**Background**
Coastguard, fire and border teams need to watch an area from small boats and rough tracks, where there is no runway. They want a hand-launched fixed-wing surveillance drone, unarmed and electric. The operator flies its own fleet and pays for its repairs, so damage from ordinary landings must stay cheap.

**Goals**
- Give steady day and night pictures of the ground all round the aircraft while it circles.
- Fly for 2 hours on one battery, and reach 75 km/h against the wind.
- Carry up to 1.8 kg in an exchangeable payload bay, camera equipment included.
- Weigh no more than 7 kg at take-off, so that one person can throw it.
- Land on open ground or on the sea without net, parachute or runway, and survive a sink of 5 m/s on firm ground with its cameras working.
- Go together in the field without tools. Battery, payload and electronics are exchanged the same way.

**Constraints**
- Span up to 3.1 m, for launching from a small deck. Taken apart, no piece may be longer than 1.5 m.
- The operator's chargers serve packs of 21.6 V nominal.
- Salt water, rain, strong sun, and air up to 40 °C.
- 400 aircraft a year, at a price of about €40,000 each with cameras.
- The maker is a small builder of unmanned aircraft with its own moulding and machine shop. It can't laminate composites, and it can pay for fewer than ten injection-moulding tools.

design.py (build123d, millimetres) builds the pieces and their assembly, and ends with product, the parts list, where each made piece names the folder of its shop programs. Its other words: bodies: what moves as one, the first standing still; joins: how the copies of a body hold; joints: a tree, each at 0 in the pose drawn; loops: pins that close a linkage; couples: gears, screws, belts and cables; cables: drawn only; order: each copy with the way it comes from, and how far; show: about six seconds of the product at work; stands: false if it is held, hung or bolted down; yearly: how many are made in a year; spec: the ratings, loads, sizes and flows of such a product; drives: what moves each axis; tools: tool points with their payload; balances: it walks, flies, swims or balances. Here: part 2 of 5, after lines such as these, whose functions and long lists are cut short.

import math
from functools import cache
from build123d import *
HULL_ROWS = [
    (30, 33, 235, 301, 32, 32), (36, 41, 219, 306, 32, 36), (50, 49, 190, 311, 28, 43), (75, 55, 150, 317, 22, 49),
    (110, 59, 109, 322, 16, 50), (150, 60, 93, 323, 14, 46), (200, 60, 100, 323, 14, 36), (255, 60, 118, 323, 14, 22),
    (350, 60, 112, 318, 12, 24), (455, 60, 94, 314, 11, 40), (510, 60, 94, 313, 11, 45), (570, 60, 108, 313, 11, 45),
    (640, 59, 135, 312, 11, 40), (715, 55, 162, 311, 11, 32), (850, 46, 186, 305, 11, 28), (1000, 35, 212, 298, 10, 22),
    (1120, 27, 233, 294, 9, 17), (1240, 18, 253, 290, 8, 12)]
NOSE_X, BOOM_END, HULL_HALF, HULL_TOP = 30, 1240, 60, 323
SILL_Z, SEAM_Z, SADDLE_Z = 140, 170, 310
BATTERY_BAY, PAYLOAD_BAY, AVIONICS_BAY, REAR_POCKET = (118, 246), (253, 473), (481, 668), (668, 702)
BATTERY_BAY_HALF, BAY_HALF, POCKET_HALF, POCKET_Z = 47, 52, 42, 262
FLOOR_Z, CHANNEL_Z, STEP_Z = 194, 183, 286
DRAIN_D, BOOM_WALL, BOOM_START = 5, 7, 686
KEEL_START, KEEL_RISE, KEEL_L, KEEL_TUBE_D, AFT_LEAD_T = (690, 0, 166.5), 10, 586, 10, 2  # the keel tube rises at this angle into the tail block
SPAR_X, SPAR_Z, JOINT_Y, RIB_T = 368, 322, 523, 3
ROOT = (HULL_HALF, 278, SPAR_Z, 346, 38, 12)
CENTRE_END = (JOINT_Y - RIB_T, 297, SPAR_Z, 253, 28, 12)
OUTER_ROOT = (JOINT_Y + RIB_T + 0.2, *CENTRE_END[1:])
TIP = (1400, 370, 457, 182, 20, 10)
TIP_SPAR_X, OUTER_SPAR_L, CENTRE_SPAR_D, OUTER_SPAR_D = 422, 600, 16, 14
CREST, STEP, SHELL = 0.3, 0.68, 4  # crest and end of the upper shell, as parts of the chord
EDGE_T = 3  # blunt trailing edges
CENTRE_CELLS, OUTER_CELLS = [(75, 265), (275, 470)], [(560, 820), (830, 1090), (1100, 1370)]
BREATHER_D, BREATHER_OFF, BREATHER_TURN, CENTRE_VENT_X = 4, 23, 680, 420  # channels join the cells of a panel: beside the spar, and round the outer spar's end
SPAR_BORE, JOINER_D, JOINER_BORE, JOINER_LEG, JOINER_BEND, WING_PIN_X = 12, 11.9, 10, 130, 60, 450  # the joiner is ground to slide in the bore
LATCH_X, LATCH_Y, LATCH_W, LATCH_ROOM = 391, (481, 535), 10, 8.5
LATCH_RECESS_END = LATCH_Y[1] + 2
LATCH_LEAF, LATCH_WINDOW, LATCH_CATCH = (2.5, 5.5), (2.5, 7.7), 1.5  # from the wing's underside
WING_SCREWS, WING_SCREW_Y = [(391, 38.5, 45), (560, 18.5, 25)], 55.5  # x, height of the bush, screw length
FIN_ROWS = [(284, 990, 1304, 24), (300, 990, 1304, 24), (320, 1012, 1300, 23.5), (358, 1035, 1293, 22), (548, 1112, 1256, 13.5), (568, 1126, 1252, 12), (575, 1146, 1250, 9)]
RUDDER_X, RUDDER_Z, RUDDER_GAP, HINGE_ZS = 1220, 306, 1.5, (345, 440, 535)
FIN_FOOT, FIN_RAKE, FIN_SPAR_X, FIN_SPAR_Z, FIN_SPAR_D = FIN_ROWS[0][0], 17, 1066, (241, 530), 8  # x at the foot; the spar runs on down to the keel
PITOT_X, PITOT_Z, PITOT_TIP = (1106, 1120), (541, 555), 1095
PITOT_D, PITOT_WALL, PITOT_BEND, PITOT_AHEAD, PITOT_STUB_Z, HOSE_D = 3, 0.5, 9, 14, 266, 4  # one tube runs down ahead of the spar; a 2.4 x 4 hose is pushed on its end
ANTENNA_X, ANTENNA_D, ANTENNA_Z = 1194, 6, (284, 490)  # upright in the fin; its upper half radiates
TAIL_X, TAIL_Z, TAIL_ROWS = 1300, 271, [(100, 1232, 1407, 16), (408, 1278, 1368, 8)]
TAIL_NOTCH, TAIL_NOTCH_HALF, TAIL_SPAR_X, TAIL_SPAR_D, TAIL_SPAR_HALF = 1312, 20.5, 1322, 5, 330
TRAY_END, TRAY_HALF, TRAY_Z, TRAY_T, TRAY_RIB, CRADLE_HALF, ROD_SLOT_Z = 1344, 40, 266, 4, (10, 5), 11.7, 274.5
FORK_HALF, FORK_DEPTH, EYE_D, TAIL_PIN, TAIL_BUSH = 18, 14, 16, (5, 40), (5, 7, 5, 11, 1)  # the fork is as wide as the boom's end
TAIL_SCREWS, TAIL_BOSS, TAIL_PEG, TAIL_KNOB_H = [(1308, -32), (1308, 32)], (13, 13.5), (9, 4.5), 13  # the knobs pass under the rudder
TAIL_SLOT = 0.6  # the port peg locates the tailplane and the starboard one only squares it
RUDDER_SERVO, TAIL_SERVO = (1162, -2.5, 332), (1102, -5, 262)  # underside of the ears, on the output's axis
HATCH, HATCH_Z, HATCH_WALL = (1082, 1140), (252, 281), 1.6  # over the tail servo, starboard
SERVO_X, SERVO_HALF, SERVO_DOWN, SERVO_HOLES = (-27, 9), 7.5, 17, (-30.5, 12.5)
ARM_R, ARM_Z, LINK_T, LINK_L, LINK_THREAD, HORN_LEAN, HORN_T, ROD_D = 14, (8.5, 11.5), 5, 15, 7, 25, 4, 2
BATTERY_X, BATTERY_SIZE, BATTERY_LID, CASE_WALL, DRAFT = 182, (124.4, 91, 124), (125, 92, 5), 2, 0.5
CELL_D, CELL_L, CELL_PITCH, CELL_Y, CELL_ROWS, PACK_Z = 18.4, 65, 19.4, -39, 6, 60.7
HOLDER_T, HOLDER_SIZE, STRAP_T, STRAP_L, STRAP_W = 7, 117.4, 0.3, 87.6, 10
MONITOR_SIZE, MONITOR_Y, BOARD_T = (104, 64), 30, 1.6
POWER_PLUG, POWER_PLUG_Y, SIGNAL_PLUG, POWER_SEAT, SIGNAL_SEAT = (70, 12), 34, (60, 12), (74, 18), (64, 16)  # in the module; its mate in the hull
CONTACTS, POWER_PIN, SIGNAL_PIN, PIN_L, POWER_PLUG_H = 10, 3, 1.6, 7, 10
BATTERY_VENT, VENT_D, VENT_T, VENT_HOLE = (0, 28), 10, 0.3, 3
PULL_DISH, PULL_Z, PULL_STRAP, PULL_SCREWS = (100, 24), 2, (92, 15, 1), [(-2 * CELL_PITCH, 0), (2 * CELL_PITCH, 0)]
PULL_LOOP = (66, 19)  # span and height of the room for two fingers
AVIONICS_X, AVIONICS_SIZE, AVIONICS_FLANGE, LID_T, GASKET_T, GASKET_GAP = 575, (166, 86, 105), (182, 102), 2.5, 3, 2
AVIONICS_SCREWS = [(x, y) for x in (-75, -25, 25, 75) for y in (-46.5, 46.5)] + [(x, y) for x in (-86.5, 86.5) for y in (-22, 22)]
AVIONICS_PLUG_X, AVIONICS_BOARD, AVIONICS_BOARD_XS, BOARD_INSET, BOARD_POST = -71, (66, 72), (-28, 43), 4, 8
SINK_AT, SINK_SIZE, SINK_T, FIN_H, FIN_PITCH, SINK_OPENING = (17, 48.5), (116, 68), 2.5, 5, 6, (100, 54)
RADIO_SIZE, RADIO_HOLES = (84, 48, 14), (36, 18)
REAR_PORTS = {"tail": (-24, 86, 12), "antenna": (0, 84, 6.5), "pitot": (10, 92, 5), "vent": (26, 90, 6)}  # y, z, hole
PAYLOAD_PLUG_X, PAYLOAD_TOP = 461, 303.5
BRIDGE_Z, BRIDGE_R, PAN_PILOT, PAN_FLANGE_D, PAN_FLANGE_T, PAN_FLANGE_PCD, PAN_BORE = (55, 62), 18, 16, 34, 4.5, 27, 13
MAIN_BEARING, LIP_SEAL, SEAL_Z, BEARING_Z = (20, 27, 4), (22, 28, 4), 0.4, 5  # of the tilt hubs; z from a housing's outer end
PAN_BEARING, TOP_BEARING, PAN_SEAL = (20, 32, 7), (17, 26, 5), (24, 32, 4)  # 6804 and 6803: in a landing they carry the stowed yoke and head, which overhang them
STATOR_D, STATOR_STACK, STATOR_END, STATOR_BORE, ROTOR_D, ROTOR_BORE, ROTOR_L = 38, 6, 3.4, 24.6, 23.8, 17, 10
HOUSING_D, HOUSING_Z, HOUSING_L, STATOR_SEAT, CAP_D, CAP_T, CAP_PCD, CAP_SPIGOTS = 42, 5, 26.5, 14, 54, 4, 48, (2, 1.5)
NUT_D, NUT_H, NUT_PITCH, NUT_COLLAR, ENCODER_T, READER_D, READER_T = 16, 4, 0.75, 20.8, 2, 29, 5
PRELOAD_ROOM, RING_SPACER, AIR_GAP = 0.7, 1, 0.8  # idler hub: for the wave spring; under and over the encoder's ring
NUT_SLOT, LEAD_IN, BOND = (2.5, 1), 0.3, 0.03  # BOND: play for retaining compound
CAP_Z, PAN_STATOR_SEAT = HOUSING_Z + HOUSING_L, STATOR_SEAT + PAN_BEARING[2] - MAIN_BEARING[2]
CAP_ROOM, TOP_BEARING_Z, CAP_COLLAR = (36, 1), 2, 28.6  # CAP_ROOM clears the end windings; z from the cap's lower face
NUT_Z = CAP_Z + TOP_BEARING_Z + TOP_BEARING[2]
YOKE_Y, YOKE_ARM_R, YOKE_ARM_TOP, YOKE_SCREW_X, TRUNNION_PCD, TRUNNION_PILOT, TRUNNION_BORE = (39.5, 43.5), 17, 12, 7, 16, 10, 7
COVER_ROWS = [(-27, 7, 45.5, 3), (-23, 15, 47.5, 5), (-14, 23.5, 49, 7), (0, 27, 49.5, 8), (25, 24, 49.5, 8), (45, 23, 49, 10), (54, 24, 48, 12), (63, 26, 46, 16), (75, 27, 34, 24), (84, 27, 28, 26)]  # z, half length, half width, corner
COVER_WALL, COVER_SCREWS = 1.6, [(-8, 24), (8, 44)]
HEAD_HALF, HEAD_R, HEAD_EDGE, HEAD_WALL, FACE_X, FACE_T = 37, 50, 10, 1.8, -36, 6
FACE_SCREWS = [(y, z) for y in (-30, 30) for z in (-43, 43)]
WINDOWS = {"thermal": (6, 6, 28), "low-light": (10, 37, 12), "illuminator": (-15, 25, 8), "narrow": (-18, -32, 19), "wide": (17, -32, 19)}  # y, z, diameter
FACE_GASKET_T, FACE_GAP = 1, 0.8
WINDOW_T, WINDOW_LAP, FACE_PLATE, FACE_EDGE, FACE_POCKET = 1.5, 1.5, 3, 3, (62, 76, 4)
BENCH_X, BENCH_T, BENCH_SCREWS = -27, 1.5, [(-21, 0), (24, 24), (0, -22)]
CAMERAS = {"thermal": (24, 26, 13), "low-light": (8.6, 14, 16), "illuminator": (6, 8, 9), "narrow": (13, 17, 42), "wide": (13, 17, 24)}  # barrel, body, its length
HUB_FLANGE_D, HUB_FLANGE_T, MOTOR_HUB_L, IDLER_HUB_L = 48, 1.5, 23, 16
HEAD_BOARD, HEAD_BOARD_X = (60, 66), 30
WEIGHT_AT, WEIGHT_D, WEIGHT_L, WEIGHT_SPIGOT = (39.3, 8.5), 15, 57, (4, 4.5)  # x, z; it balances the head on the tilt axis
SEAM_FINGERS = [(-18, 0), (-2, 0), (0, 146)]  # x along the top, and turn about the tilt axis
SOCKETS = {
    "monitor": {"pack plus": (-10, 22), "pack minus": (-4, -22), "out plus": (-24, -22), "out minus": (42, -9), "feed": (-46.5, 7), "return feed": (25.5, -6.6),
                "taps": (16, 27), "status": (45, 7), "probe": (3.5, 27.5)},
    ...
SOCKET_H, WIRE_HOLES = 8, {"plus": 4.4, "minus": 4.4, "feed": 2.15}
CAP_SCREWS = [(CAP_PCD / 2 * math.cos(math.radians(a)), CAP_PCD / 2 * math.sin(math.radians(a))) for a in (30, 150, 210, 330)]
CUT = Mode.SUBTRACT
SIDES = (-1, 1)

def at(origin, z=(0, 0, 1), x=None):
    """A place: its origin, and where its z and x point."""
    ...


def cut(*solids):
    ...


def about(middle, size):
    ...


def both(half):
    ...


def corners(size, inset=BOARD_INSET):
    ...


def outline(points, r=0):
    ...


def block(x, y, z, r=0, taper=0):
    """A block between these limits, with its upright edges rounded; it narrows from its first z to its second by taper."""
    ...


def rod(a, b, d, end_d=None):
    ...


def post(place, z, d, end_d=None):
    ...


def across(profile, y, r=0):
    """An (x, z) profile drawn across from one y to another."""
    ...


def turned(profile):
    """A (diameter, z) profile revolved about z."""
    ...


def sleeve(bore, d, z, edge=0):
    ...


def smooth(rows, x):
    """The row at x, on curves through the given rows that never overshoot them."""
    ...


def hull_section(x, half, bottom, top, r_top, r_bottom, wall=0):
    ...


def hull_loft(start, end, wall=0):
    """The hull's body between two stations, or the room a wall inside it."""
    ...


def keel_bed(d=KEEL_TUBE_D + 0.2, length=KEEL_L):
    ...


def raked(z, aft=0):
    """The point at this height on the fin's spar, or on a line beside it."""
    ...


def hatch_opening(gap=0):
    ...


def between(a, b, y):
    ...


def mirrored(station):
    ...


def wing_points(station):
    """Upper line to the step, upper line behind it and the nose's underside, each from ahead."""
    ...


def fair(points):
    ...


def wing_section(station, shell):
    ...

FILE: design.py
def wing_cell(a, b, span, spar):
    """The hollows ahead of and behind the spar, between two ribs"""
    cells = []
    for shares in ((0.08, 0.14, 0.2, None), (None, 0.42, 0.5, 0.6)):
        wires = []
        for y in span:
            station = between(a, b, y)
            _, x, z, chord, thick, nose = station
            bed = (between(*spar, y)[1] + (12 if shares[-1] else -12) - x) / chord
            upper, _, under = wing_points(station)
            height = lambda line, s: next((between((p.X, p.Z), (q.X, q.Z), x + s * chord)[1] for p, q in zip(line, line[1:]) if q.X >= x + s * chord), line[-1].Z)
            ss = [s or bed for s in shares]
            wires.append(Wire.make_polygon([(x + s * chord, y, height(upper, s) - SHELL) for s in ss] + [(x + s * chord, y, height(under, s) + SHELL) for s in ss[::-1]]))
        cells.append(Solid.make_loft(wires, ruled=True))
    return cells


OUTER_BEND = Vector(SPAR_X, OUTER_ROOT[0], SPAR_Z)
OUTER_WAY = (Vector(TIP_SPAR_X, TIP[0], TIP[2]) - OUTER_BEND).normalized()
JOINER_ANGLE = OUTER_WAY.get_angle(Vector(0, 1, 0))
OUTER_SPAR_START = 7
CENTRE_VENT, OUTER_VENT = (CENTRE_VENT_X, 0, SADDLE_Z), (LATCH_X, (OUTER_ROOT[0] + LATCH_RECESS_END) / 2, SADDLE_Z + LATCH_ROOM)


def sided(shape, side):
    return shape if side > 0 else shape.mirror(Plane.XZ)


def centre_skin(shell):
    return Solid.make_loft([wing_section(s, shell) for s in (mirrored(CENTRE_END), mirrored(ROOT), ROOT, CENTRE_END)], ruled=True)


def pin_pocket(y):
    return block(about(WING_PIN_X, 7), y, about(SPAR_Z, 8))


def centre_breathers():
    """Channels through the ribs and over the spar; the cells breathe through a membrane over the payload's bay"""
    reach = CENTRE_CELLS[-1][0] + BREATHER_D
    channels = [rod((x, -reach, SPAR_Z), (x, reach, SPAR_Z), BREATHER_D) for x in (SPAR_X - BREATHER_OFF, CENTRE_VENT_X)]
    crossing = block(about(SPAR_X, 2 * BREATHER_OFF - 2 * BREATHER_D), about(0, BREATHER_D), (SPAR_Z, SPAR_Z + (CENTRE_SPAR_D + BREATHER_D) / 2))
    return [*channels, crossing, post(CENTRE_VENT[:2], (CENTRE_VENT[2], SPAR_Z - BREATHER_D), VENT_HOLE)]


def centre_rooms():
    spar = [(ROOT[0], SPAR_X), (CENTRE_END[0], SPAR_X)]
    half = [cell for span in CENTRE_CELLS for cell in wing_cell(ROOT, CENTRE_END, span, spar)] + [pin_pocket((JOINT_Y - 12, JOINT_Y))]
    middle = wing_cell(mirrored(ROOT), ROOT, both(WING_SCREW_Y - 14), spar)
    bushes = [post((x, s * WING_SCREW_Y), (SADDLE_Z - 5, SADDLE_Z + 45), 12.1) for x, _, _ in WING_SCREWS for s in SIDES]
    return [*half, *(sided(room, -1) for room in half), *middle, rod((SPAR_X, -JOINT_Y, SPAR_Z), (SPAR_X, JOINT_Y, SPAR_Z), CENTRE_SPAR_D + 0.1), *bushes, *centre_breathers()]


def latch_recess(y):
    return block(about(LATCH_X, LATCH_W + 0.6), y, (SADDLE_Z - 2, SADDLE_Z + LATCH_ROOM))


def centre_lower_skin():
    return centre_skin("lower").cut(*(sided(latch_recess((LATCH_Y[0] - 0.2, JOINT_Y)), s) for s in SIDES))


def make_centre_upper_shell():
    with BuildPart() as shell:
        add(centre_skin("upper"))
        cut(*centre_rooms())
    return shell.part


def make_centre_lower_shell():
    with BuildPart() as shell:
        add(centre_lower_skin())
        cut(*centre_rooms())
    return shell.part


def outer_skin(shell, side):
    skin = Solid.make_loft([wing_section(s, shell) for s in (OUTER_ROOT, TIP)], ruled=True)
    return sided(skin.cut(latch_recess((JOINT_Y, LATCH_RECESS_END))) if shell == "lower" else skin, side)


def outer_breathers():
    """Channels through the ribs and round the spar's end; the cells breathe through a membrane in the roof of the latch's recess"""
    def beside(way, along):
        return OUTER_BEND + OUTER_WAY * along + Vector(way * BREATHER_OFF, 0, 0)

    runs = [(beside(1, 3), beside(1, BREATHER_TURN - BREATHER_D)), (beside(-1, OUTER_CELLS[0][1] - OUTER_ROOT[0] - BREATHER_D), beside(-1, BREATHER_TURN - BREATHER_D)),
            (beside(-1, BREATHER_TURN), beside(1, BREATHER_TURN))]
    return [*(rod(*run, BREATHER_D) for run in runs), post(OUTER_VENT[:2], (OUTER_VENT[2], SPAR_Z + BREATHER_D / 4), VENT_HOLE)]


def outer_rooms(side):
    spar = [(OUTER_ROOT[0], SPAR_X), (TIP[0], TIP_SPAR_X)]
    cells = [cell for span in OUTER_CELLS for cell in wing_cell(OUTER_ROOT, TIP, span, spar)]
    bed = rod(OUTER_BEND - OUTER_WAY * 4, OUTER_BEND + OUTER_WAY * (OUTER_SPAR_START + OUTER_SPAR_L + 0.5), OUTER_SPAR_D + 0.1)
    return [sided(room, side) for room in (*cells, bed, pin_pocket((JOINT_Y, JOINT_Y + 12)), *outer_breathers())]


def outer_shell(shell, side):
    with BuildPart() as part:
        add(outer_skin(shell, side))
        cut(*outer_rooms(side))
    return part.part


def make_port_upper_shell():
    return outer_shell("upper", -1)


def make_port_lower_shell():
    return outer_shell("lower", -1)


def make_starboard_upper_shell():
    return outer_shell("upper", 1)


def make_starboard_lower_shell():
    return outer_shell("lower", 1)


RIB_HOLES, WING_PIN, WING_PIN_OUT = {"centre": SPAR_BORE + 0.1, "outer": SPAR_BORE + 0.4}, (4, 20), 11  # the joiner's bend begins in the outer rib


def wing_rib(panel):
    """Lies flat, with its origin on the spar; its y is the wing's z. It is bonded while it sits on the joiner."""
    with BuildPart() as rib:
        with BuildSketch():
            add(Plane((SPAR_X, CENTRE_END[0], SPAR_Z), (1, 0, 0), (0, -1, 0)).to_local_coords(Face(wing_section(CENTRE_END, "whole"))))
            Circle(RIB_HOLES[panel] / 2, mode=CUT)
            with Locations((WING_PIN_X - SPAR_X, 0)):
                if panel == "centre":
                    SlotOverall(WING_PIN[0] + 1.6, WING_PIN[0] + 0.2, mode=CUT)  # the pin sets the incidence only
                else:
                    Circle(WING_PIN[0] / 2 + 0.05, mode=CUT)
            with Locations((LATCH_X - SPAR_X, SADDLE_Z - SPAR_Z + sum(LATCH_WINDOW) / 2)):
                Rectangle(LATCH_W + 0.8, LATCH_WINDOW[1] - LATCH_WINDOW[0], mode=CUT)  # the latch hooks over its sill; its top stops the leaf
        extrude(amount=RIB_T, dir=(0, 0, 1))
    return rib.part


def make_joint_rib():
    return wing_rib("centre")


def make_panel_rib():
    return wing_rib("outer")


def make_wing_pin():
    d, length = WING_PIN
    with BuildPart() as bullet:
        add(turned([(0, 0), (0.8, 0), (2.6, 2), (3.6, 4), (d, 6), (d, length - 0.4), (d - 0.8, length), (0, length)]))
    return bullet.part


def make_joiner():
    """Lies flat, bent toward +y at its origin."""
    a = math.radians(JOINER_ANGLE)
    with BuildPart() as joiner:
        with BuildLine():
            FilletPolyline((-JOINER_LEG, 0), (0, 0), (JOINER_LEG * math.cos(a), JOINER_LEG * math.sin(a)), radius=JOINER_BEND)
        with BuildSketch(Plane.YZ.offset(-JOINER_LEG)):
            Circle(JOINER_D / 2)
            Circle(JOINER_BORE / 2, mode=CUT)
        sweep()
        chamfer([e for f in joiner.faces().filter_by(GeomType.PLANE) for e in f.outer_wire().edges()], 0.5)
    return joiner.part


def make_latch():
    """A leaf through both ribs: x points outboard from the joint. The hook drops behind the outer rib; a push on the flush button frees it."""
    root, tip, hook = LATCH_Y[0] - JOINT_Y, LATCH_Y[1] - JOINT_Y, RIB_T + 0.6
    (under, top), low, button = LATCH_LEAF, LATCH_WINDOW[0] - LATCH_CATCH, (-14, -RIB_T - 1)
    with BuildPart() as latch:
        with BuildSketch(Plane.XZ):
            Polygon((root, 0), (root + 11, 0), (root + 13, under), (button[0], under), (button[0] + 1, 0), (button[1], 0), (button[1], under), (hook, under), (hook, low),
                    (hook + 2, low), (tip, under + 0.8), (tip, top - 0.8), (hook, top), (root + 13, top), (root + 11, LATCH_ROOM), (root, LATCH_ROOM), align=None)
        extrude(amount=LATCH_W / 2, both=True)
    return latch.part


def wing_bush(height):
    with BuildPart() as bush:
        add(sleeve(4.4, 12, (0, height)))
        chamfer(bush.edges().group_by(Axis.Z)[0], 0.5)
    return bush.part


def make_front_wing_bush():
    return wing_bush(WING_SCREWS[0][1])


def make_rear_wing_bush():
    return wing_bush(WING_SCREWS[1][1])


# ---------------------------------------------------------------- tail

def tail_section(lead, trail, thick, spot):
    """A symmetrical NACA section with a blunt edge; spot(x, offset) places its points."""
    shares = [(k / 10) ** 2 for k in range(11)]
    half = lambda s: 5 * (thick - 0.5) * (0.2969 * s ** 0.5 - 0.126 * s - 0.3516 * s ** 2 + 0.2843 * s ** 3 - 0.1036 * s ** 4) + s * EDGE_T / 2
    one, other = ([Vector(spot(lead + s * (trail - lead), way * half(s))) for s in shares] for way in SIDES)
    return Wire([fair(one), Edge.make_line(one[-1], other[-1]), fair(other[::-1])])


@cache
def fin_body():
    return Solid.make_loft([tail_section(*row[1:], lambda x, y: (x, y, row[0])) for row in FIN_ROWS], ruled=True)


def fin_socket():
    z, lead, trail, thick = FIN_ROWS[0]
    socket = Solid.extrude(Face(tail_section(lead - 0.3, trail, thick + 0.3, lambda x, y: (x, y, z))), (0, 0, 30))
    return socket.cut(block((RUDDER_X - RUDDER_GAP + 0.2, trail + 9), both(30), (z - 1, z + 31)))


def fin_spar_bed():
    return rod(*map(raked, FIN_SPAR_Z), FIN_SPAR_D)


PITOT_PATH = [(PITOT_TIP, 0, sum(PITOT_Z) / 2), raked(sum(PITOT_Z) / 2, -PITOT_AHEAD), raked(PITOT_STUB_Z, -PITOT_AHEAD)]


def pitot_line(bore=0):
    with BuildPart() as line:
        with BuildLine():
            FilletPolyline(*PITOT_PATH, radius=PITOT_BEND)
        with BuildSketch(Plane(PITOT_PATH[0], z_dir=(1, 0, 0))):
            Circle(PITOT_D / 2)
            if bore:
                Circle(bore / 2, mode=CUT)
        sweep()
    return line.part


def make_pitot_tube():
    """Unbroken from its mouth to a stub under the fin's foot; the fin is moulded round it."""
    return pitot_line(PITOT_D - 2 * PITOT_WALL)


def antenna_bed():
    return post((ANTENNA_X, 0), ANTENNA_Z, ANTENNA_D)


def hinge_slots(way):
    return [block((RUDDER_X, RUDDER_X + way * 13.2), both(0.5), about(z, 14.4)) for z in HINGE_ZS]


def fin_rooms():
    """The servo's recess and the way for its lead."""
    x, y, z = RUDDER_SERVO
    return [block(about(x - 9, 52.4), (-30, y + SERVO_HALF + 1.8), (z - 20, z + SERVO_DOWN + 1)),
            block(about(x - 41, 5), (-30, 2.5), (FIN_FOOT - 1, z + 16)), block((x - 42, x - 30), (-30, 2.5), (z + 4, z + 16))]


def fin_skin():
    with BuildPart() as skin:
        add(fin_body())
        cut(block((RUDDER_X - RUDDER_GAP, 1400), both(30), (200, 600)))
        cut(block((PITOT_X[0] - 9, PITOT_X[1]), both(30), PITOT_Z))
    return skin.part


def make_fin():
    with BuildPart() as fin:
        add(fin_skin())
        cut(fin_spar_bed(), pitot_line(), antenna_bed(), *fin_rooms(), *hinge_slots(-1))
    return fin.part


HORN_Z = RUDDER_SERVO[2] - ARM_Z[1]
HORN_FOOT, HORN_FOOT_Z, HORN_FOOT_Y = (RUDDER_X + 7, RUDDER_X + 37), (HORN_Z - 9, HORN_Z + 8), 3.5


def rudder_skin():
    nose = RUDDER_X + RUDDER_GAP
    with BuildPart() as skin:
        add(fin_body())
        cut(block((900, 1400), both(30), (200, RUDDER_Z)))
        cut(Solid.extrude(outline([(x, y, 200) for x, y in ((nose, -2), (nose + 8, -22), (900, -22), (900, 22), (nose + 8, 22), (nose, 2))]), (0, 0, 400)))
        cut(block((nose - 1, HORN_FOOT[1] + 0.2), (-30, -HORN_FOOT_Y), (HORN_FOOT_Z[0] - 0.2, HORN_FOOT_Z[1] + 0.2)))
    return skin.part


def make_rudder():
    with BuildPart() as rudder:
        add(rudder_skin())
        cut(*hinge_slots(1))
    return rudder.part


def make_rudder_horn():
    """On the rudder's hinge line, at the face that takes the ball link."""
    foot = [x - RUDDER_X for x in HORN_FOOT]
    with BuildPart() as horn:
        with BuildSketch():
            Polygon((foot[0], -HORN_FOOT_Y), (foot[0] - 3, -ARM_R + 4), (0, -ARM_R + 3), (1, -ARM_R - 3), (foot[1], -HORN_FOOT_Y - 2), (foot[1], -HORN_FOOT_Y), align=None)
            with Locations((0, -ARM_R)):
                Circle(3.2)
                Circle(1.1, mode=CUT)
        extrude(amount=HORN_T, dir=(0, 0, 1))
        add(block(foot, (-HORN_FOOT_Y, -HORN_FOOT_Y - 2), [z - HORN_Z for z in HORN_FOOT_Z]))
    return horn.part


def make_pitot_block():
    """Slides over the tube's mouth into the fin's nose, and steadies it."""
    x, z = PITOT_X, sum(PITOT_Z) / 2
    with BuildPart() as pitot:
        add(block((x[0], x[1] - 0.1), both(5.5), (PITOT_Z[0] + 0.1, PITOT_Z[1] - 0.1)))
        fillet(pitot.edges().filter_by(Axis.Z).group_by(Axis.X)[0], 5)
        cut(along_x((0, z), (x[0] - 1, x[1]), PITOT_D + 0.2))
    return pitot.part


def tail_spar_bed(play=0):
    return rod((TAIL_SPAR_X, -TAIL_SPAR_HALF, TAIL_Z), (TAIL_SPAR_X, TAIL_SPAR_HALF, TAIL_Z), TAIL_SPAR_D + play)


def tail_bosses(play=0):
    return [post(p, (TRAY_Z, TRAY_Z + TAIL_BOSS[1] + play / 2), TAIL_BOSS[0] + play) for p in TAIL_SCREWS]


def tailplane_skin():
    rows = [mirrored(row) for row in TAIL_ROWS[::-1]] + TAIL_ROWS
    with BuildPart() as skin:
        add(Solid.make_loft([tail_section(*row[1:], lambda x, z: (x, row[0], TAIL_Z + z)) for row in rows], ruled=True))
        cut(block((1200, TAIL_NOTCH), both(TAIL_NOTCH_HALF), about(TAIL_Z, 40)))
        cut(block((TAIL_X - 0.2, TRAY_END + 0.2), both(TRAY_HALF + 0.2), (TAIL_Z - 20, TAIL_Z)))  # the hard point is bonded in here
        cut(*(post((TAIL_SPAR_X, s * (TAIL_SPAR_HALF - 30)), (TAIL_Z, TAIL_Z + 20), 4) for s in SIDES))  # the mould holds the spar here
    return skin.part


def make_tailplane():
    with BuildPart() as tailplane:
        add(tailplane_skin())
        cut(tail_spar_bed(), *tail_bosses(0.2))
    return tailplane.part


def tray_plate(z):
    """An arm reaches forward on each side of the boom's end."""
    return block((TAIL_X, TRAY_END), both(TRAY_HALF), z) - block((TAIL_X, TAIL_NOTCH), both(TAIL_NOTCH_HALF), z)


def make_tailplane_block():
    """The hard point, bonded to the spar; two thumb screws clamp it on the cradle, whose pegs key it"""
    with BuildPart() as hard:
        add([tray_plate((TRAY_Z, TAIL_Z)), *tail_bosses()])
        cut(tail_spar_bed(0.1), block((TAIL_SPAR_X + 6, TRAY_END - 4), both(TRAY_HALF - 12), (TRAY_Z, TAIL_Z), r=3))
        for d, depth in ((TAIL_PEG[0] + 0.3, TAIL_PEG[1] + 0.5), (4.4, TAIL_BOSS[1])):
            with BuildSketch(Plane.XY.offset(TRAY_Z)):
                with Locations(TAIL_SCREWS[0]):
                    Circle(d / 2)
                with Locations(TAIL_SCREWS[1]):
                    SlotOverall(d + TAIL_SLOT, d, rotation=90)
            extrude(amount=depth, mode=CUT)
    return hard.part


HORN_PIN = (ARM_R * math.sin(math.radians(HORN_LEAN)), ARM_R * math.cos(math.radians(HORN_LEAN)))
ROD_Y = TAIL_SERVO[1] + ARM_Z[1] + LINK_T / 2


def make_tail_block():
    """Closes the boom, takes the keel tube's end and carries the tailplane's pivot. The pushrod runs between the two eyes, which are whole."""
    end, crotch = smooth(HULL_ROWS, BOOM_END), TAIL_X - FORK_DEPTH
    gap, relief = CRADLE_HALF + 0.3, (ROD_Y - 3.5, ROD_Y + 3)
    with BuildPart() as tail:
        add(Solid.make_loft([hull_section(*end), hull_section(crotch - 2, FORK_HALF, *about(TAIL_Z, EYE_D), 2, 2)], ruled=True))
        add(block((crotch - 2, TAIL_X), both(FORK_HALF), about(TAIL_Z, EYE_D)))
        add(rod((TAIL_X, -FORK_HALF, TAIL_Z), (TAIL_X, FORK_HALF, TAIL_Z), EYE_D))
        add(Solid.extrude(Face(hull_section(*end, BOOM_WALL + 0.2)), (-18, 0, 0)))  # spigot
        cut(block((crotch, TAIL_X + EYE_D), both(gap), about(TAIL_Z, 40), r=2))
        cut(block((BOOM_END - 20, crotch + 3), relief, (ROD_SLOT_Z, TAIL_Z + 15.5)), block((BOOM_END + 3, crotch + 3), relief, (ROD_SLOT_Z, TAIL_Z + 20)))  # pushrod
        cut(keel_bed(), keel_bed(KEEL_TUBE_D - 2, KEEL_L + 25))  # the tube stops on a shoulder, and the powder runs out behind it
        cut(rod((TAIL_X, -20, TAIL_Z), (TAIL_X, 20, TAIL_Z), TAIL_BUSH[1] + 0.1))
    return tail.part


def make_cradle():
    """On the tailplane's pivot"""
    notch, top, under = TAIL_NOTCH - TAIL_X, TRAY_Z - TAIL_Z, TRAY_Z - TRAY_T - TAIL_Z
    horn, end, (peg_d, peg_h) = (ROD_Y - LINK_T / 2 - HORN_T, ROD_Y - LINK_T / 2), TRAY_END - TAIL_X, TAIL_PEG
    keel = under - TRAY_RIB[1]
    rib = [(-TRAY_HALF, top), (-TRAY_HALF, under), (-CRADLE_HALF, keel), (CRADLE_HALF, keel), (TRAY_HALF, under), (TRAY_HALF, top)]
    with BuildPart() as cradle:
        add(rod((0, -CRADLE_HALF, 0), (0, CRADLE_HALF, 0), 12))
        add(across([(0, -5.5), (notch, keel), (notch + TRAY_RIB[0], keel), (end - 12, under), (end - 12, top), (notch - 0.3, top), (notch - 0.3, 5), (0, 5)], both(CRADLE_HALF)))
        add([Pos(-TAIL_X, 0) * tray_plate((under, top)), Solid.extrude(outline([(notch, y, z) for y, z in rib]), (TRAY_RIB[0], 0, 0))])
        add([Pos(x - TAIL_X, y, top) * turned([(0, 0), (peg_d, 0), (peg_d, peg_h - 0.6), (peg_d - 1.2, peg_h), (0, peg_h)]) for x, y in TAIL_SCREWS])
        add(across([(-3, 3), (HORN_PIN[0] - 3, HORN_PIN[1] + 1), (HORN_PIN[0] + 3, HORN_PIN[1] - 1), (notch - 1, 3)], horn))
        add(rod((HORN_PIN[0], horn[0], HORN_PIN[1]), (HORN_PIN[0], horn[1], HORN_PIN[1]), 6.6))
        cut(rod((0, -CRADLE_HALF, 0), (0, CRADLE_HALF, 0), TAIL_PIN[0] + 0.1), rod((HORN_PIN[0], 9, HORN_PIN[1]), (HORN_PIN[0], 0, HORN_PIN[1]), 2.2))
        cut(*(post((x - TAIL_X, y), (under, top + peg_h), 5) for x, y in TAIL_SCREWS))  # brass inserts M4
    return cradle.part


def make_servo_mount():
    with BuildPart() as mount:
        add(block((SERVO_X[0] - 8, SERVO_X[1] + 8), (-SERVO_HALF - 1.8, -SERVO_HALF - 0.2), (0, -SERVO_DOWN)))
        for x, hole in zip(((SERVO_X[0] - 8, SERVO_X[0] - 0.2), (SERVO_X[1] + 0.2, SERVO_X[1] + 8)), SERVO_HOLES):
            add(block(x, (-SERVO_HALF - 1, 4), (0, -7)))
            cut(post((hole, 0), (0, -8), 3))  # brass insert M2
    return mount.part


def make_servo_hatch():
    """Flush in the boom's side; its posts stand on the servo's ears, and the same two screws hold both"""
    (x, y, z), ends = TAIL_SERVO, (HATCH[0] - 5, HATCH[1] + 5)
    with BuildPart() as hatch:
        add(hull_loft(*ends) & hatch_opening(0.3))
        cut(hull_loft(*ends, HATCH_WALL).cut(*(rod((x - hole, y + 2, z), (x - hole, 40, z), 6.6) for hole in SERVO_HOLES)))
        add([rod((x - hole, y + 2, z), (x - hole, 1, z), 6.6) for hole in SERVO_HOLES])
        for hole in SERVO_HOLES:
            cut(rod((x - hole, y, z), (x - hole, 40, z), 2.4), rod((x - hole, y + 4, z), (x - hole, 40, z), 4.4))
    return hatch.part


def make_servo_case():
    with BuildPart() as case:
        add(block(SERVO_X, both(SERVO_HALF), (-SERVO_DOWN, 6), r=1.5))
        add(block((SERVO_X[0] - 7, SERVO_X[1] + 7), both(6), (0, 2), r=1.5))
        add(post((0, 0), (6, 7), 11))
        cut(post((0, 0), (0, 7), 5), *(post((x, 0), (0, 2), 2.4) for x in SERVO_HOLES))
    return case.part


def make_servo_output():
    """The 25-tooth output with its aluminium arm."""
    with BuildPart() as output:
        with BuildSketch(Plane.XY.offset(ARM_Z[0])):
            Circle(4.5)
            SlotCenterPoint((ARM_R / 2, 0), (ARM_R, 0), 6)
            with Locations((ARM_R, 0)):
                Circle(1, mode=CUT)
        extrude(amount=ARM_Z[1] - ARM_Z[0])
        add([post((0, 0), (0.1, 8), 4.9), post((0, 0), (7.1, ARM_Z[0]), 8)])
    return output.part


def make_link_socket():
    """M2 ball link; its shank points along x."""
    with BuildPart() as socket:
        Cylinder(3.4, 3)
        add(rod((2, 0, 0), (LINK_L, 0, 0), 3, 4.2))
        Sphere(2.45, mode=CUT)
        cut(rod((LINK_L - LINK_THREAD - 1, 0, 0), (LINK_L, 0, 0), ROD_D))
    return socket.part


def make_link_ball():
    with BuildPart() as ball:
        Sphere(2.4)
        Cylinder(1.7, LINK_T)
        Hole(1.05)
    return ball.part

RUDDER_LINK = [Vector(RUDDER_SERVO[0], RUDDER_SERVO[1] - ARM_R, HORN_Z - LINK_T / 2), Vector(RUDDER_X, -ARM_R, HORN_Z - LINK_T / 2)]
TAIL_LINK = [Vector(TAIL_SERVO[0] + HORN_PIN[0], ROD_Y, TAIL_SERVO[2] + HORN_PIN[1]), Vector(TAIL_X + HORN_PIN[0], ROD_Y, TAIL_Z + HORN_PIN[1])]


def rod_length(link):
    return round((link[1] - link[0]).length - 2 * (LINK_L - LINK_THREAD))


def pushrod(link):
    with BuildPart() as wire:
        Cylinder(ROD_D / 2, rod_length(link))  # M2 at both ends
    return wire.part


def make_rudder_rod():
    return pushrod(RUDDER_LINK)


def make_tailplane_rod():
    return pushrod(TAIL_LINK)


def hinge_leaf(way, knuckles):
    with BuildPart() as leaf:
        add(block((way * 1.45, way * 13), both(0.45), both(7)))
        for z in knuckles:
            add([post((0, 0), z, 2.6), block((0, way * 2), both(0.45), z)])
        add(post((0, 0), both(7), 1 if way < 0 else 1.06), mode=Mode.ADD if way < 0 else CUT)
    return leaf.part


def make_fin_leaf():
    return hinge_leaf(-1, [(-7, -3), (3, 7)])


def make_rudder_leaf():
    return hinge_leaf(1, [(-2.9, 2.9)])


# ---------------------------------------------------------------- battery

CELL_LINES = [(k - (CELL_ROWS - 1) / 2) * CELL_PITCH for k in range(CELL_ROWS)]
CELL_COLUMNS = CELL_LINES[1:]  # five in parallel; the aft column of the holders stays empty, which keeps the weight forward
STRAP_X = sum(CELL_COLUMNS) / len(CELL_COLUMNS)
CELL_GAPS = [k * CELL_PITCH for k in range(-2, 3)]
MONITOR_HOLES = [(x * 2 * CELL_PITCH, y * CELL_PITCH) for x in SIDES for y in SIDES]


def tub(size, z, wall=0, r=4, middle=(0, 0)):
    """A drafted body that is widest at its first z, or the room a wall inside it."""
    return block(about(middle[0], size[0] - 2 * wall), about(middle[1], size[1] - 2 * wall), z, r=max(r - wall, 1), taper=DRAFT)


def battery_case_mould():
    """Its outside, and what the core forms."""
    top = BATTERY_SIZE[2]
    return tub(BATTERY_SIZE, (top, 0)), [tub(BATTERY_SIZE, (top + 0.5, CASE_WALL), CASE_WALL), block(both(POWER_PLUG[0] / 2 + 0.1), about(POWER_PLUG_Y, POWER_PLUG[1] + 0.2), (-1, 3))]


def moulded(skin, rooms):
    with BuildPart() as part:
        add(skin)
        cut(*rooms)
    return part.part


def make_battery_case():
    return moulded(*battery_case_mould())


def battery_lid_mould():
    top, bosses = BATTERY_LID[2], [post(p, (1, -6), 5.2, 5) for p in PULL_SCREWS]
    with BuildPart() as skin:
        add(tub(BATTERY_LID, (0, top)))
        fillet(skin.edges().group_by(Axis.Z)[-1], 1.5)
        add([tub(BATTERY_SIZE, (0, -2), CASE_WALL + 0.1), *bosses])  # tongue for the ultrasonic weld, without its energy director
        cut(tub(PULL_DISH, (top + 0.5, PULL_Z)), *(post(p, (PULL_Z, -4.5), 1.85, 1.7) for p in PULL_SCREWS))  # for the strap's ends
    room = tub(BATTERY_SIZE, (-3, top - CASE_WALL), CASE_WALL + 1.6).cut(tub(PULL_DISH, (top, PULL_Z - CASE_WALL), -CASE_WALL), *bosses)
    return skin.part, [room, post(BATTERY_VENT, (0, top + 1), VENT_HOLE)]


def make_battery_lid():
    return moulded(*battery_lid_mould())


def make_pull_strap():
    (length, wide, t), foot, rise = PULL_STRAP, PULL_LOOP[0] / 2, PULL_LOOP[1]
    with BuildPart() as webbing:
        with BuildSketch(Plane.XZ):
            with BuildLine():
                ThreePointArc((-foot, 0), (0, rise), (foot, 0))
                ThreePointArc((-foot - t / 2, t), (0, rise + t), (foot + t / 2, t))
                for s in SIDES:
                    Polyline((s * foot, 0), (s * length / 2, 0), (s * length / 2, t), (s * (foot + t / 2), t))
            make_face()
        extrude(amount=wide / 2, both=True)
        cut(*(post(p, (0, t), 2.4) for p in PULL_SCREWS))
    return webbing.part


def make_cell_holder():
    with BuildPart() as holder:
        with BuildSketch():
            RectangleRounded(HOLDER_SIZE, HOLDER_SIZE, 6)
        extrude(amount=HOLDER_T)
        for edge, high in ((-HOLDER_SIZE / 2, 1.5), (-57, 3)):  # the ledge carries the socket, over its flange, while it is wired on the bench
            add(block(both(1.5 * CELL_PITCH), (edge, -54), (HOLDER_T, HOLDER_T + high)))
        with BuildSketch():
            with GridLocations(CELL_PITCH, CELL_PITCH, CELL_ROWS, CELL_ROWS):
                Circle(CELL_D / 2 + 0.1)
            with Locations(*[(x, y) for x in CELL_GAPS for y in CELL_GAPS if (x, y) not in MONITOR_HOLES]):
                Circle(3)  # the leads pass here
        extrude(amount=HOLDER_T + 3, mode=CUT)
        add([post(p, (HOLDER_T, HOLDER_T + 5), 5.5) for p in MONITOR_HOLES])
        cut(*(post(p, (HOLDER_T - 1, HOLDER_T + 5), 1.8) for p in MONITOR_HOLES))
    return holder.part


def strap(rows):
    with BuildPart() as strip:
        with BuildSketch():
            RectangleRounded(STRAP_L, STRAP_W + (rows - 1) * CELL_PITCH, 2)
            if rows > 1:
                with GridLocations(CELL_PITCH, 0, len(CELL_COLUMNS) - 1, 1):
                    Circle(4, mode=CUT)
        extrude(amount=STRAP_T)
    return strip.part


def make_series_strap():
    return strap(2)


def make_end_strap():
    return strap(1)


def board(size, holes=None, wires=()):
    with BuildPart() as pcb:
        with BuildSketch():
            RectangleRounded(*size, 2)
            with Locations(*(holes or corners(size))):
                Circle(1.2, mode=CUT)
            for place, d in wires:
                with Locations(place):
                    Circle(d / 2, mode=CUT)
        extrude(amount=BOARD_T)
    return pcb.part


def make_battery_monitor():
    return board(MONITOR_SIZE, MONITOR_HOLES, [(place, d) for name, place in SOCKETS["monitor"].items() for kind, d in WIRE_HOLES.items() if name.endswith(kind)])


def contacts(size):
    return [((k - (CONTACTS - 1) / 2) * (size[0] - 8) / (CONTACTS - 1), 0) for k in range(CONTACTS)]


def pins(size, d, way):
    return [turned([(0, 0), (d, 0), (d, way * (PIN_L - d / 2)), (d / 2, way * PIN_L), (0, way * PIN_L)]).moved(Pos(*p)) for p in contacts(size)]


def pin_holes(size, d, way):
    return [hole for p in contacts(size) for hole in (post(p, (0, way * (PIN_L + 1)), d + 0.04), post(p, (0, way * 0.7), d + 1.4, d))]


def module_half(size, height):
    """The body and flange of a connector that is potted in a module."""
    return [block(both(size[0] / 2), both(size[1] / 2), (0, height), r=1), block(both(size[0] / 2 + 1.5), both(size[1] / 2 + 1.3), (CASE_WALL, CASE_WALL + 1.5), r=2)]


def hull_side(size):
    return block(both(size[0] / 2), both(size[1] / 2), (0, CHANNEL_Z - FLOOR_Z), r=2)


def shroud(height, play=0):
    x, y = (size / 2 for size in SIGNAL_PLUG)
    return block(both(x + play), both(y + play), (0, -height), r=1) - block(both(x - 1 - play), both(y - 1 - play), (0, -height))


def make_battery_socket():
    """The live half: its contacts lie recessed in the battery's floor."""
    with BuildPart() as socket:
        add(module_half(POWER_PLUG, POWER_PLUG_H))
        cut(*pin_holes(POWER_PLUG, POWER_PIN, 1))
    return socket.part


def make_battery_plug():
    with BuildPart() as plug:
        add([hull_side(POWER_SEAT), *pins(POWER_PLUG, POWER_PIN, 1)])
    return plug.part


def make_bay_plug():
    with BuildPart() as plug:
        add([*module_half(SIGNAL_PLUG, PAYLOAD_TOP - LID_T - STEP_Z), shroud(PIN_L + 0.5), *pins(SIGNAL_PLUG, SIGNAL_PIN, -1)])
    return plug.part


def make_bay_socket():
    with BuildPart() as socket:
        add(hull_side(SIGNAL_SEAT))
        cut(shroud(PIN_L + 1, 0.4), shroud(0.7, 0.9), *pin_holes(SIGNAL_PLUG, SIGNAL_PIN, -1))
    return socket.part


# ---------------------------------------------------------------- avionics

AVIONICS_TOP = AVIONICS_SIZE[2]
LID_Z = AVIONICS_TOP + GASKET_GAP
DRAFT_SLOPE = math.tan(math.radians(DRAFT))
SINK_PLACE = at((SINK_AT[0], -AVIONICS_SIZE[1] / 2 + (AVIONICS_TOP - SINK_AT[1]) * DRAFT_SLOPE, SINK_AT[1]), (0, -1, -DRAFT_SLOPE), (1, 0, 0))
AVIONICS_POSTS = [(middle + x, y) for middle in AVIONICS_BOARD_XS for x, y in corners(AVIONICS_BOARD)]
DOME, GRIPS = ((65, 0), (30, 60), 8.5), [((-28, 20), (84, 18)), ((-40, -20), (40, 18))]  # middle, size


def rear_wall(z):
    return AVIONICS_SIZE[0] / 2 - (AVIONICS_TOP - z) * DRAFT_SLOPE


def sink_opening():
    """A slide forms it; it narrows inward."""
    return SINK_PLACE * block(both(SINK_OPENING[0] / 2), both(SINK_OPENING[1] / 2), (1, -CASE_WALL - 0.5), r=4, taper=2)


def avionics_case_mould():
    top = AVIONICS_TOP
    with BuildPart() as skin:
        add(tub(AVIONICS_SIZE, (top, 0), r=6))
        add(tub(AVIONICS_FLANGE, (top, top - 2.2), r=5))
        for x, y in AVIONICS_SCREWS:
            add([post((x, y), (top - 1, top - 9), 5.2, 4.9), post((x, y), (top - 1, LID_Z), 4.2)])
            rib = (about(x, 1.5), (y, y - math.copysign(4.5, y))) if abs(y) > AVIONICS_SIZE[1] / 2 else ((x, x - math.copysign(4.5, x)), about(y, 1.5))
            add(block(*rib, (top - 1, top - 8.5), taper=DRAFT))
    room = tub(AVIONICS_SIZE, (top + 0.5, CASE_WALL), CASE_WALL, r=6).cut(*(post(p, (1, BOARD_POST), 5, 4.7) for p in AVIONICS_POSTS))
    pilots = [post(p, (CASE_WALL, BOARD_POST + 1), 1.7, 1.85) for p in AVIONICS_POSTS] + [post(p, (top - 7.5, LID_Z + 1), 1.7, 1.9) for p in AVIONICS_SCREWS]
    return skin.part, [room, *pilots, block(about(AVIONICS_PLUG_X, SIGNAL_PLUG[1] + 0.2), both(SIGNAL_PLUG[0] / 2 + 0.1), (-1, 3))]


def make_avionics_case():
    with BuildPart() as case:
        add(moulded(*avionics_case_mould()))
        cut(sink_opening(), *(along_x((y, z), (rear_wall(z) - 4, rear_wall(z) + 1), d) for y, z, d in REAR_PORTS.values()))
    return case.part


def avionics_lid_mould():
    middle, size, rise = DOME
    with BuildPart() as skin:
        add(tub(AVIONICS_FLANGE, (0, LID_T), r=5))
        add(block((AVIONICS_FLANGE[0] / 2 - 6, REAR_POCKET[1] - AVIONICS_X - 1), both(POCKET_HALF - 1), (0, LID_T), r=4, taper=DRAFT))
        add(tub(size, (1, LID_T + rise), middle=middle, r=5))  # over the satellite receiver
        for place, grip in GRIPS:
            add(tub(grip, (1, -8), middle=place, r=5))
            cut(tub(grip, (LID_T + 0.5, -6), 2, middle=place, r=5))
    return skin.part, [tub(size, (-1, rise + 0.5), 2, middle=middle, r=5), *(post(p, (-1, LID_T + 1), 2.5) for p in AVIONICS_SCREWS)]


def make_avionics_lid():
    return moulded(*avionics_lid_mould())


def gasket(outer, inner, holes, hole_d=4.4):
    with BuildPart() as seal:
        with BuildSketch():
            RectangleRounded(*outer)
            RectangleRounded(*inner, mode=CUT)
            with Locations(*holes):
                Circle(hole_d / 2, mode=CUT)
        extrude(amount=GASKET_T)
    return seal.part


def make_avionics_gasket():
    return gasket((*AVIONICS_FLANGE, 5), (AVIONICS_SIZE[0] - 3, AVIONICS_SIZE[1] - 3, 4), AVIONICS_SCREWS)


RADIO_SCREWS = [(x * RADIO_HOLES[0], y * RADIO_HOLES[1]) for x in SIDES for y in SIDES]


def sink_section():
    half = SINK_SIZE[0] / 2
    fins = [x for x in range(9 * FIN_PITCH, -10 * FIN_PITCH, -FIN_PITCH) if abs(x) != RADIO_HOLES[0]]
    teeth = [p for x in fins for p in ((x + 0.9, SINK_T), (x + 0.6, SINK_T + FIN_H), (x - 0.6, SINK_T + FIN_H), (x - 0.9, SINK_T))]
    return [(-half, 0), (half, 0), (half, SINK_T), *teeth, (-half, SINK_T)]


def make_heat_sink():
    with BuildPart() as sink:
        with BuildSketch(Plane.XZ):
            Polygon(*sink_section(), align=None)
        extrude(amount=SINK_SIZE[1] / 2, both=True)
        cut(*(post(p, (0, SINK_T), 3.2) for p in RADIO_SCREWS))
    return sink.part


def make_radio():
    with BuildPart() as radio:
        add(block(both(RADIO_SIZE[0] / 2), both(RADIO_SIZE[1] / 2), (0, -RADIO_SIZE[2]), r=3))
        cut(*(post(p, (0, -7), 3) for p in RADIO_SCREWS))
    return radio.part


def make_autopilot_board():
    return board(AVIONICS_BOARD)


def make_power_board():
    return board(AVIONICS_BOARD)


def bulkhead_fitting(port, out):
    """A sealed fitting, potted in the case's rear wall; z points out."""
    d = REAR_PORTS[port][2]
    with BuildPart() as fitting:
        add(turned([(0, -7), (d - 0.1, -7), (d - 0.1, 0.05), (d + 3, 0.05), (d + 3, 2), (d - 1, 2), (d - 1, out), (0, out)]))
    return fitting.part


def make_pitot_nipple():
    """Potted like the other fittings, with a barb for the 2.4 x 4 hose at each end."""
    d, bore = REAR_PORTS["pitot"][2], 1.6
    barb = lambda root, way: [(PITOT_D - 0.2, root), (PITOT_D - 0.2, root + 4 * way), (PITOT_D + 0.3, root + 4 * way), (2.3, root + 8 * way), (bore, root + 8 * way)]
    with BuildPart() as nipple:
        add(turned([*barb(-3, -1)[::-1], (d - 0.1, -3), (d - 0.1, 0.05), (d + 3, 0.05), (d + 3, 2), *barb(2, 1)]))
    return nipple.part


# ---------------------------------------------------------------- yoke covers and head shell

def half_section(long, half, r, spot):
    """From the middle plane to a side with rounded corners, drafted; spot(along, y) places its points."""
    lean = half * DRAFT_SLOPE
    face = outline([spot(-long, 0), spot(long, 0), spot(long - lean, half), spot(lean - long, half)])
    return face.fillet_2d(r, [v for v in face.vertices() if v.Y > 1])


def cover_loft(wall):
    """Its foot is closed and its top open; both lean with the draft."""
    ends = {0: (wall - 0.8, 0.018), len(COVER_ROWS) - 1: (wall / 3, -0.018)}  # shift, slope
    sections = [half_section(long - wall, half - wall, r - wall, lambda x, y: (x, y, z + shift + slope * y)).outer_wire()
                for k, (z, long, half, r) in enumerate(COVER_ROWS) for shift, slope in [ends.get(k, (0, 0))]]
    return Solid.make_loft(sections, ruled=True)


def cover_zone():
    """What the cover keeps of its loft: the head swings in the rest."""
    seam = [(YOKE_Y[0], -60), (YOKE_Y[0], BRIDGE_Z[0] + 2), (0.15, BRIDGE_Z[0] + 2.5), (0.15, 110)]
    return Solid.extrude(outline([(-45, y, z) for y, z in seam + [(65, 110), (65, -60)]]), (90, 0, 0))


def yoke_cover_mould():
    with BuildPart() as skin:
        add(cover_loft(0) & cover_zone())
        cut(*(rod((x, YOKE_Y[1] + 3, z), (x, 60, z), 5.2, 5.6) for x, z in COVER_SCREWS))
    room = cover_loft(COVER_WALL).cut(*(rod((x, YOKE_Y[1], z), (x, 60, z), 8, 8.6) for x, z in COVER_SCREWS))
    return skin.part, [room, *(rod((x, 40, z), (x, YOKE_Y[1] + 3, z), 2.8) for x, z in COVER_SCREWS)]


def make_yoke_cover():
    """The starboard half; the same piece, turned round, is the port half."""
    return moulded(*yoke_cover_mould())


def head_body(wall, front):
    section = half_section(HEAD_R - wall, HEAD_HALF - wall, HEAD_EDGE - wall, lambda z, y: (0, y, z))
    upper = (section & block(both(1), both(60), (0, 60))).faces()[0]
    return Solid.extrude(section, (front, 0, 0)).fuse(Solid.revolve(upper, 180, Axis.Y))


RIM_X = FACE_X + FACE_T + FACE_GAP


def along_x(place, x, d):
    return rod((x[0], *place), (x[1], *place), d)


def face_outline(inset=0):
    """Of the head's face, lying flat: x across the head, y up."""
    w, h = HEAD_HALF - inset, HEAD_R - inset
    return outline([(-w, -h), (w, -h), (w, h), (-w, h)], HEAD_EDGE - inset)


FACE_PLANE = Plane((FACE_X + FACE_T, 0, 0), (0, -1, 0), (-1, 0, 0))


HEAD_BOSSES, HEAD_POSTS = [p for p in FACE_SCREWS if p[0] > 0], [p for p in corners(HEAD_BOARD) if p[0] > 0]


def head_rib(x, y, z, r, taper=1):
    """Runs from y out to the side wall, and widens with the draft."""
    return block(x, z, (60, y), r=r, taper=taper).rotate(Axis.X, 90).mirror(Plane.XZ)


def seam_fingers():
    """Ribs inside the wall, and their tips, which reach across the seam into the other shell and centre it."""
    inside = HEAD_R - HEAD_WALL
    reach = Solid.extrude(outline([(-30, y, z) for y, z in ((0, 40), (0, inside - 0.06), (-2, inside - 0.08), (-3, inside - 0.8), (-3, 40))]), (60, 0, 0))
    ribs = [(head_rib(about(x, 2.4), -3, (inside - 3, inside + 5), 0, DRAFT), turn) for x, turn in SEAM_FINGERS]
    return [rib.rotate(Axis.Y, turn) for rib, turn in ribs], [(rib & reach).rotate(Axis.Y, turn) for rib, turn in ribs]


def weight_seats(y, d, end_d=None):
    """One for each way up of the shell."""
    x, z = WEIGHT_AT
    return [rod((x, y[0], s * z), (x, y[1], s * z), d, end_d) for s in SIDES]


def head_shell_mould():
    """The outside, what the core forms, and the slide that forms the rim."""
    bosses = [head_rib((RIM_X - 2, RIM_X + 9), y - 3.5, sorted((z - math.copysign(3.5, z), math.copysign(55, z))), 1) for y, z in HEAD_BOSSES]
    posts = [head_rib((HEAD_BOARD_X - 0.55, 55), y - 3, about(z, 5.4), 1) for y, z in HEAD_POSTS]
    seat = rod((0, HEAD_HALF - 5, 0), (0, 40, 0), HOUSING_D + 3.6, HOUSING_D + 4)
    (ribs, fingers), weight_end = seam_fingers(), WEIGHT_L / 2 + 0.1
    room = head_body(HEAD_WALL, RIM_X).cut(head_rib((RIM_X - 9, RIM_X + 2.9), -1, both(60), 0), *bosses, *posts, seat, *ribs, *weight_seats((weight_end, 40), 6.6, 7))
    holes = [rod((0, HEAD_HALF - 6, 0), (0, HEAD_HALF, 0), HOUSING_D + 0.2, HOUSING_D + 0.06), *weight_seats((weight_end - 1, weight_end + WEIGHT_SPIGOT[1] + 0.5), WEIGHT_SPIGOT[0] + 0.1)]
    mouth = Solid.extrude(FACE_PLANE * face_outline(4), (FACE_GAP + 3, 0, 0)).cut(*bosses)
    stops = [along_x(p, (RIM_X - FACE_GAP, RIM_X + 1), 5.5) for p in HEAD_BOSSES]  # for the gasket
    slide = block((RIM_X - 20, RIM_X), (0, 50), both(62)).fuse(mouth & block(both(60), (0, 50), both(62))).cut(*stops)
    inserts = [along_x(p, (RIM_X - 2, RIM_X + 6.5), 3.5) for p in HEAD_BOSSES]  # brass inserts M2.5
    return head_body(0, RIM_X - 2).fuse(*fingers), [room, *holes], slide.fuse(*inserts)


def make_head_shell():
    """The starboard half; the same piece, rolled over, is the port half."""
    skin, rooms, slide = head_shell_mould()
    with BuildPart() as shell:
        add(moulded(skin, [*rooms, slide]))
        cut(*(along_x(p, (HEAD_BOARD_X - 1, HEAD_BOARD_X + 6), 1.8) for p in HEAD_POSTS))
    return shell.part


WEIGHT_END = WEIGHT_L / 2 + WEIGHT_SPIGOT[1]
WEIGHT_STEPS = [(WEIGHT_D, WEIGHT_L / 2 - 0.5), (WEIGHT_D - 1, WEIGHT_L / 2), (WEIGHT_SPIGOT[0], WEIGHT_L / 2), (WEIGHT_SPIGOT[0], WEIGHT_END - 0.5), (WEIGHT_SPIGOT[0] - 1, WEIGHT_END)]
WEIGHT_OUTSIDE = [(d, -z) for d, z in WEIGHT_STEPS[::-1]] + WEIGHT_STEPS


def make_counterweight():
    with BuildPart() as weight:
        add(turned([(0, -WEIGHT_END), *WEIGHT_OUTSIDE, (0, WEIGHT_END)]))
    return weight.part


def on_face(place):
    """A (y, z) of the head in the face's own coordinates."""
    return -place[0], place[1]


def make_head_face():
    """Lies flat on its back; z points where the cameras look."""
    with BuildPart() as face:
        extrude(face_outline(), FACE_T, dir=(0, 0, 1))
        fillet(face.edges().group_by(Axis.Z)[-1], FACE_EDGE)
        for y, z, d in WINDOWS.values():
            cut(post(on_face((y, z)), (FACE_T - WINDOW_T - 0.3, FACE_T), d + 0.2), post(on_face((y, z)), (0, FACE_T), d - 2 * WINDOW_LAP))
        with BuildSketch():
            RectangleRounded(*FACE_POCKET)
            with Locations(*[on_face(p) for p in BENCH_SCREWS]):
                Circle(3, mode=CUT)
        extrude(amount=FACE_T - FACE_PLATE, mode=CUT)
        cut(*(post(on_face(p), (0, 4.6), 2) for p in BENCH_SCREWS))  # M2
        cut(*(post(p, (0, FACE_T), 2.8) for p in FACE_SCREWS), *(post(p, (FACE_T - 3, FACE_T), 5) for p in FACE_SCREWS))
    return face.part


def make_face_gasket():
    with BuildPart() as seal:
        with BuildSketch():
            add(face_outline(0.3))
            add(face_outline(4), mode=CUT)
            with Locations(*FACE_SCREWS):
                Circle(4.4)
                Circle(2.85, mode=CUT)
        extrude(amount=FACE_GASKET_T, dir=(0, 0, 1))
    return seal.part


def camera_screws(name):
    y, z, _ = WINDOWS[name]
    reach = CAMERAS[name][1] / 2 - 2
    return [(y + s * math.copysign(reach, y), z + s * reach) for s in SIDES] if reach > 6 else []


CAMERA_SCREWS = [p for name in CAMERAS for p in camera_screws(name)]


def make_bench():
    """Lies flat on its back, as the face does."""
    with BuildPart() as bench:
        with BuildSketch():
            with Locations((0, 1)):
                RectangleRounded(57, 87, 13)
            for name, (y, z, _) in WINDOWS.items():
                with Locations(on_face((y, z))):
                    Circle(CAMERAS[name][0] / 2 + 0.1, mode=CUT)
            with Locations(*map(on_face, BENCH_SCREWS + CAMERA_SCREWS)):
                Circle(1.1, mode=CUT)
        extrude(amount=BENCH_T)
    return bench.part


def camera(name):
    """A camera module on the back of the bench, with its lens toward z."""
    barrel, body, length = CAMERAS[name]
    y, z, _ = WINDOWS[name]
    with BuildPart() as module:
        add(block(both(body / 2), both(body / 2), (0, -length), r=2.5))
        add(post((0, 0), (0, 7), barrel))
        cut(post((0, 0), (6, 7), barrel - 3))
        for p in camera_screws(name):
            cut(post(on_face((p[0] - y, p[1] - z)), (0, -5), 2))
    return module.part


def make_head_board():
    return board(HEAD_BOARD)


# ---------------------------------------------------------------- pan and tilt joints

BEARING_END = BEARING_Z + MAIN_BEARING[2]
READER_SEAT = BEARING_END + RING_SPACER + ENCODER_T + AIR_GAP


def housing_bore(length, stator=True, bearing=MAIN_BEARING, seal=LIP_SEAL, stator_seat=STATOR_SEAT):
    """From the outer end: lip seal, bearing, its shoulder, then the stator's seat or the encoder's. The idler's bearing floats on a wave spring."""
    d, room, seat = (STATOR_D + 0.04, STATOR_D - 2, stator_seat) if stator else (READER_D + 0.1, READER_D - 2, READER_SEAT)
    race, end = bearing[1] + BOND, BEARING_Z + bearing[2]
    shoulder, neck = (end, bearing[1] - 2) if stator else (end + PRELOAD_ROOM, bearing[1] - 1.4)
    mouth = [(seal[1], SEAL_Z), (seal[1], SEAL_Z + seal[2]), (race, BEARING_Z)] if seal[1] > race else [(race, SEAL_Z)]  # a seal of the bearing's diameter shares its bore
    return [(seal[1] + 0.8, 0), *mouth, (race, shoulder), (neck, shoulder), (neck, shoulder + 1), (room, shoulder + 1), (room, seat), (d, seat), (d, length - 0.4), (d + 0.8, length)]


PAN_HOUSING_OUTSIDE = [(HOUSING_D - 1, 0), (HOUSING_D, 0.5), (HOUSING_D, HOUSING_L - CAP_T), (CAP_D, HOUSING_L - CAP_T), (CAP_D, HOUSING_L)]
PAN_HOUSING_BORE = housing_bore(HOUSING_L, bearing=PAN_BEARING, seal=PAN_SEAL, stator_seat=PAN_STATOR_SEAT)


def hub_outside(length):
    return [(HUB_FLANGE_D, 0), (HUB_FLANGE_D, HUB_FLANGE_T), (HOUSING_D, HUB_FLANGE_T), (HOUSING_D, length - 0.5), (HOUSING_D - 1, length)]


def make_pan_housing():
    with BuildPart() as housing:
        add(turned(PAN_HOUSING_OUTSIDE + PAN_HOUSING_BORE[::-1]))
        cut(*(post(p, (HOUSING_L - CAP_T, HOUSING_L), 2.5) for p in CAP_SCREWS))  # M2.5
    return housing.part


def make_motor_hub():
    with BuildPart() as hub:
        add(turned(hub_outside(MOTOR_HUB_L) + housing_bore(MOTOR_HUB_L)[::-1]))
    return hub.part


def make_idler_hub():
    with BuildPart() as hub:
        add(turned(hub_outside(IDLER_HUB_L) + housing_bore(IDLER_HUB_L, stator=False)[::-1]))
    return hub.part


CAP_ENDS = (-CAP_SPIGOTS[0], CAP_T + CAP_SPIGOTS[1])  # one spigot centres it in the housing, the other centres the stow arm
CAP_TOP = NUT_Z - CAP_Z
CAP_OUTSIDE = [(STATOR_D - 0.8, CAP_ENDS[0]), (STATOR_D, CAP_ENDS[0] + 0.4), (STATOR_D, 0), (CAP_D, 0), (CAP_D, CAP_T), (STATOR_D, CAP_T), (STATOR_D, CAP_ENDS[1] - 0.4), (STATOR_D - 0.8, CAP_ENDS[1]),
               (CAP_COLLAR, CAP_ENDS[1]), (CAP_COLLAR, CAP_TOP)]
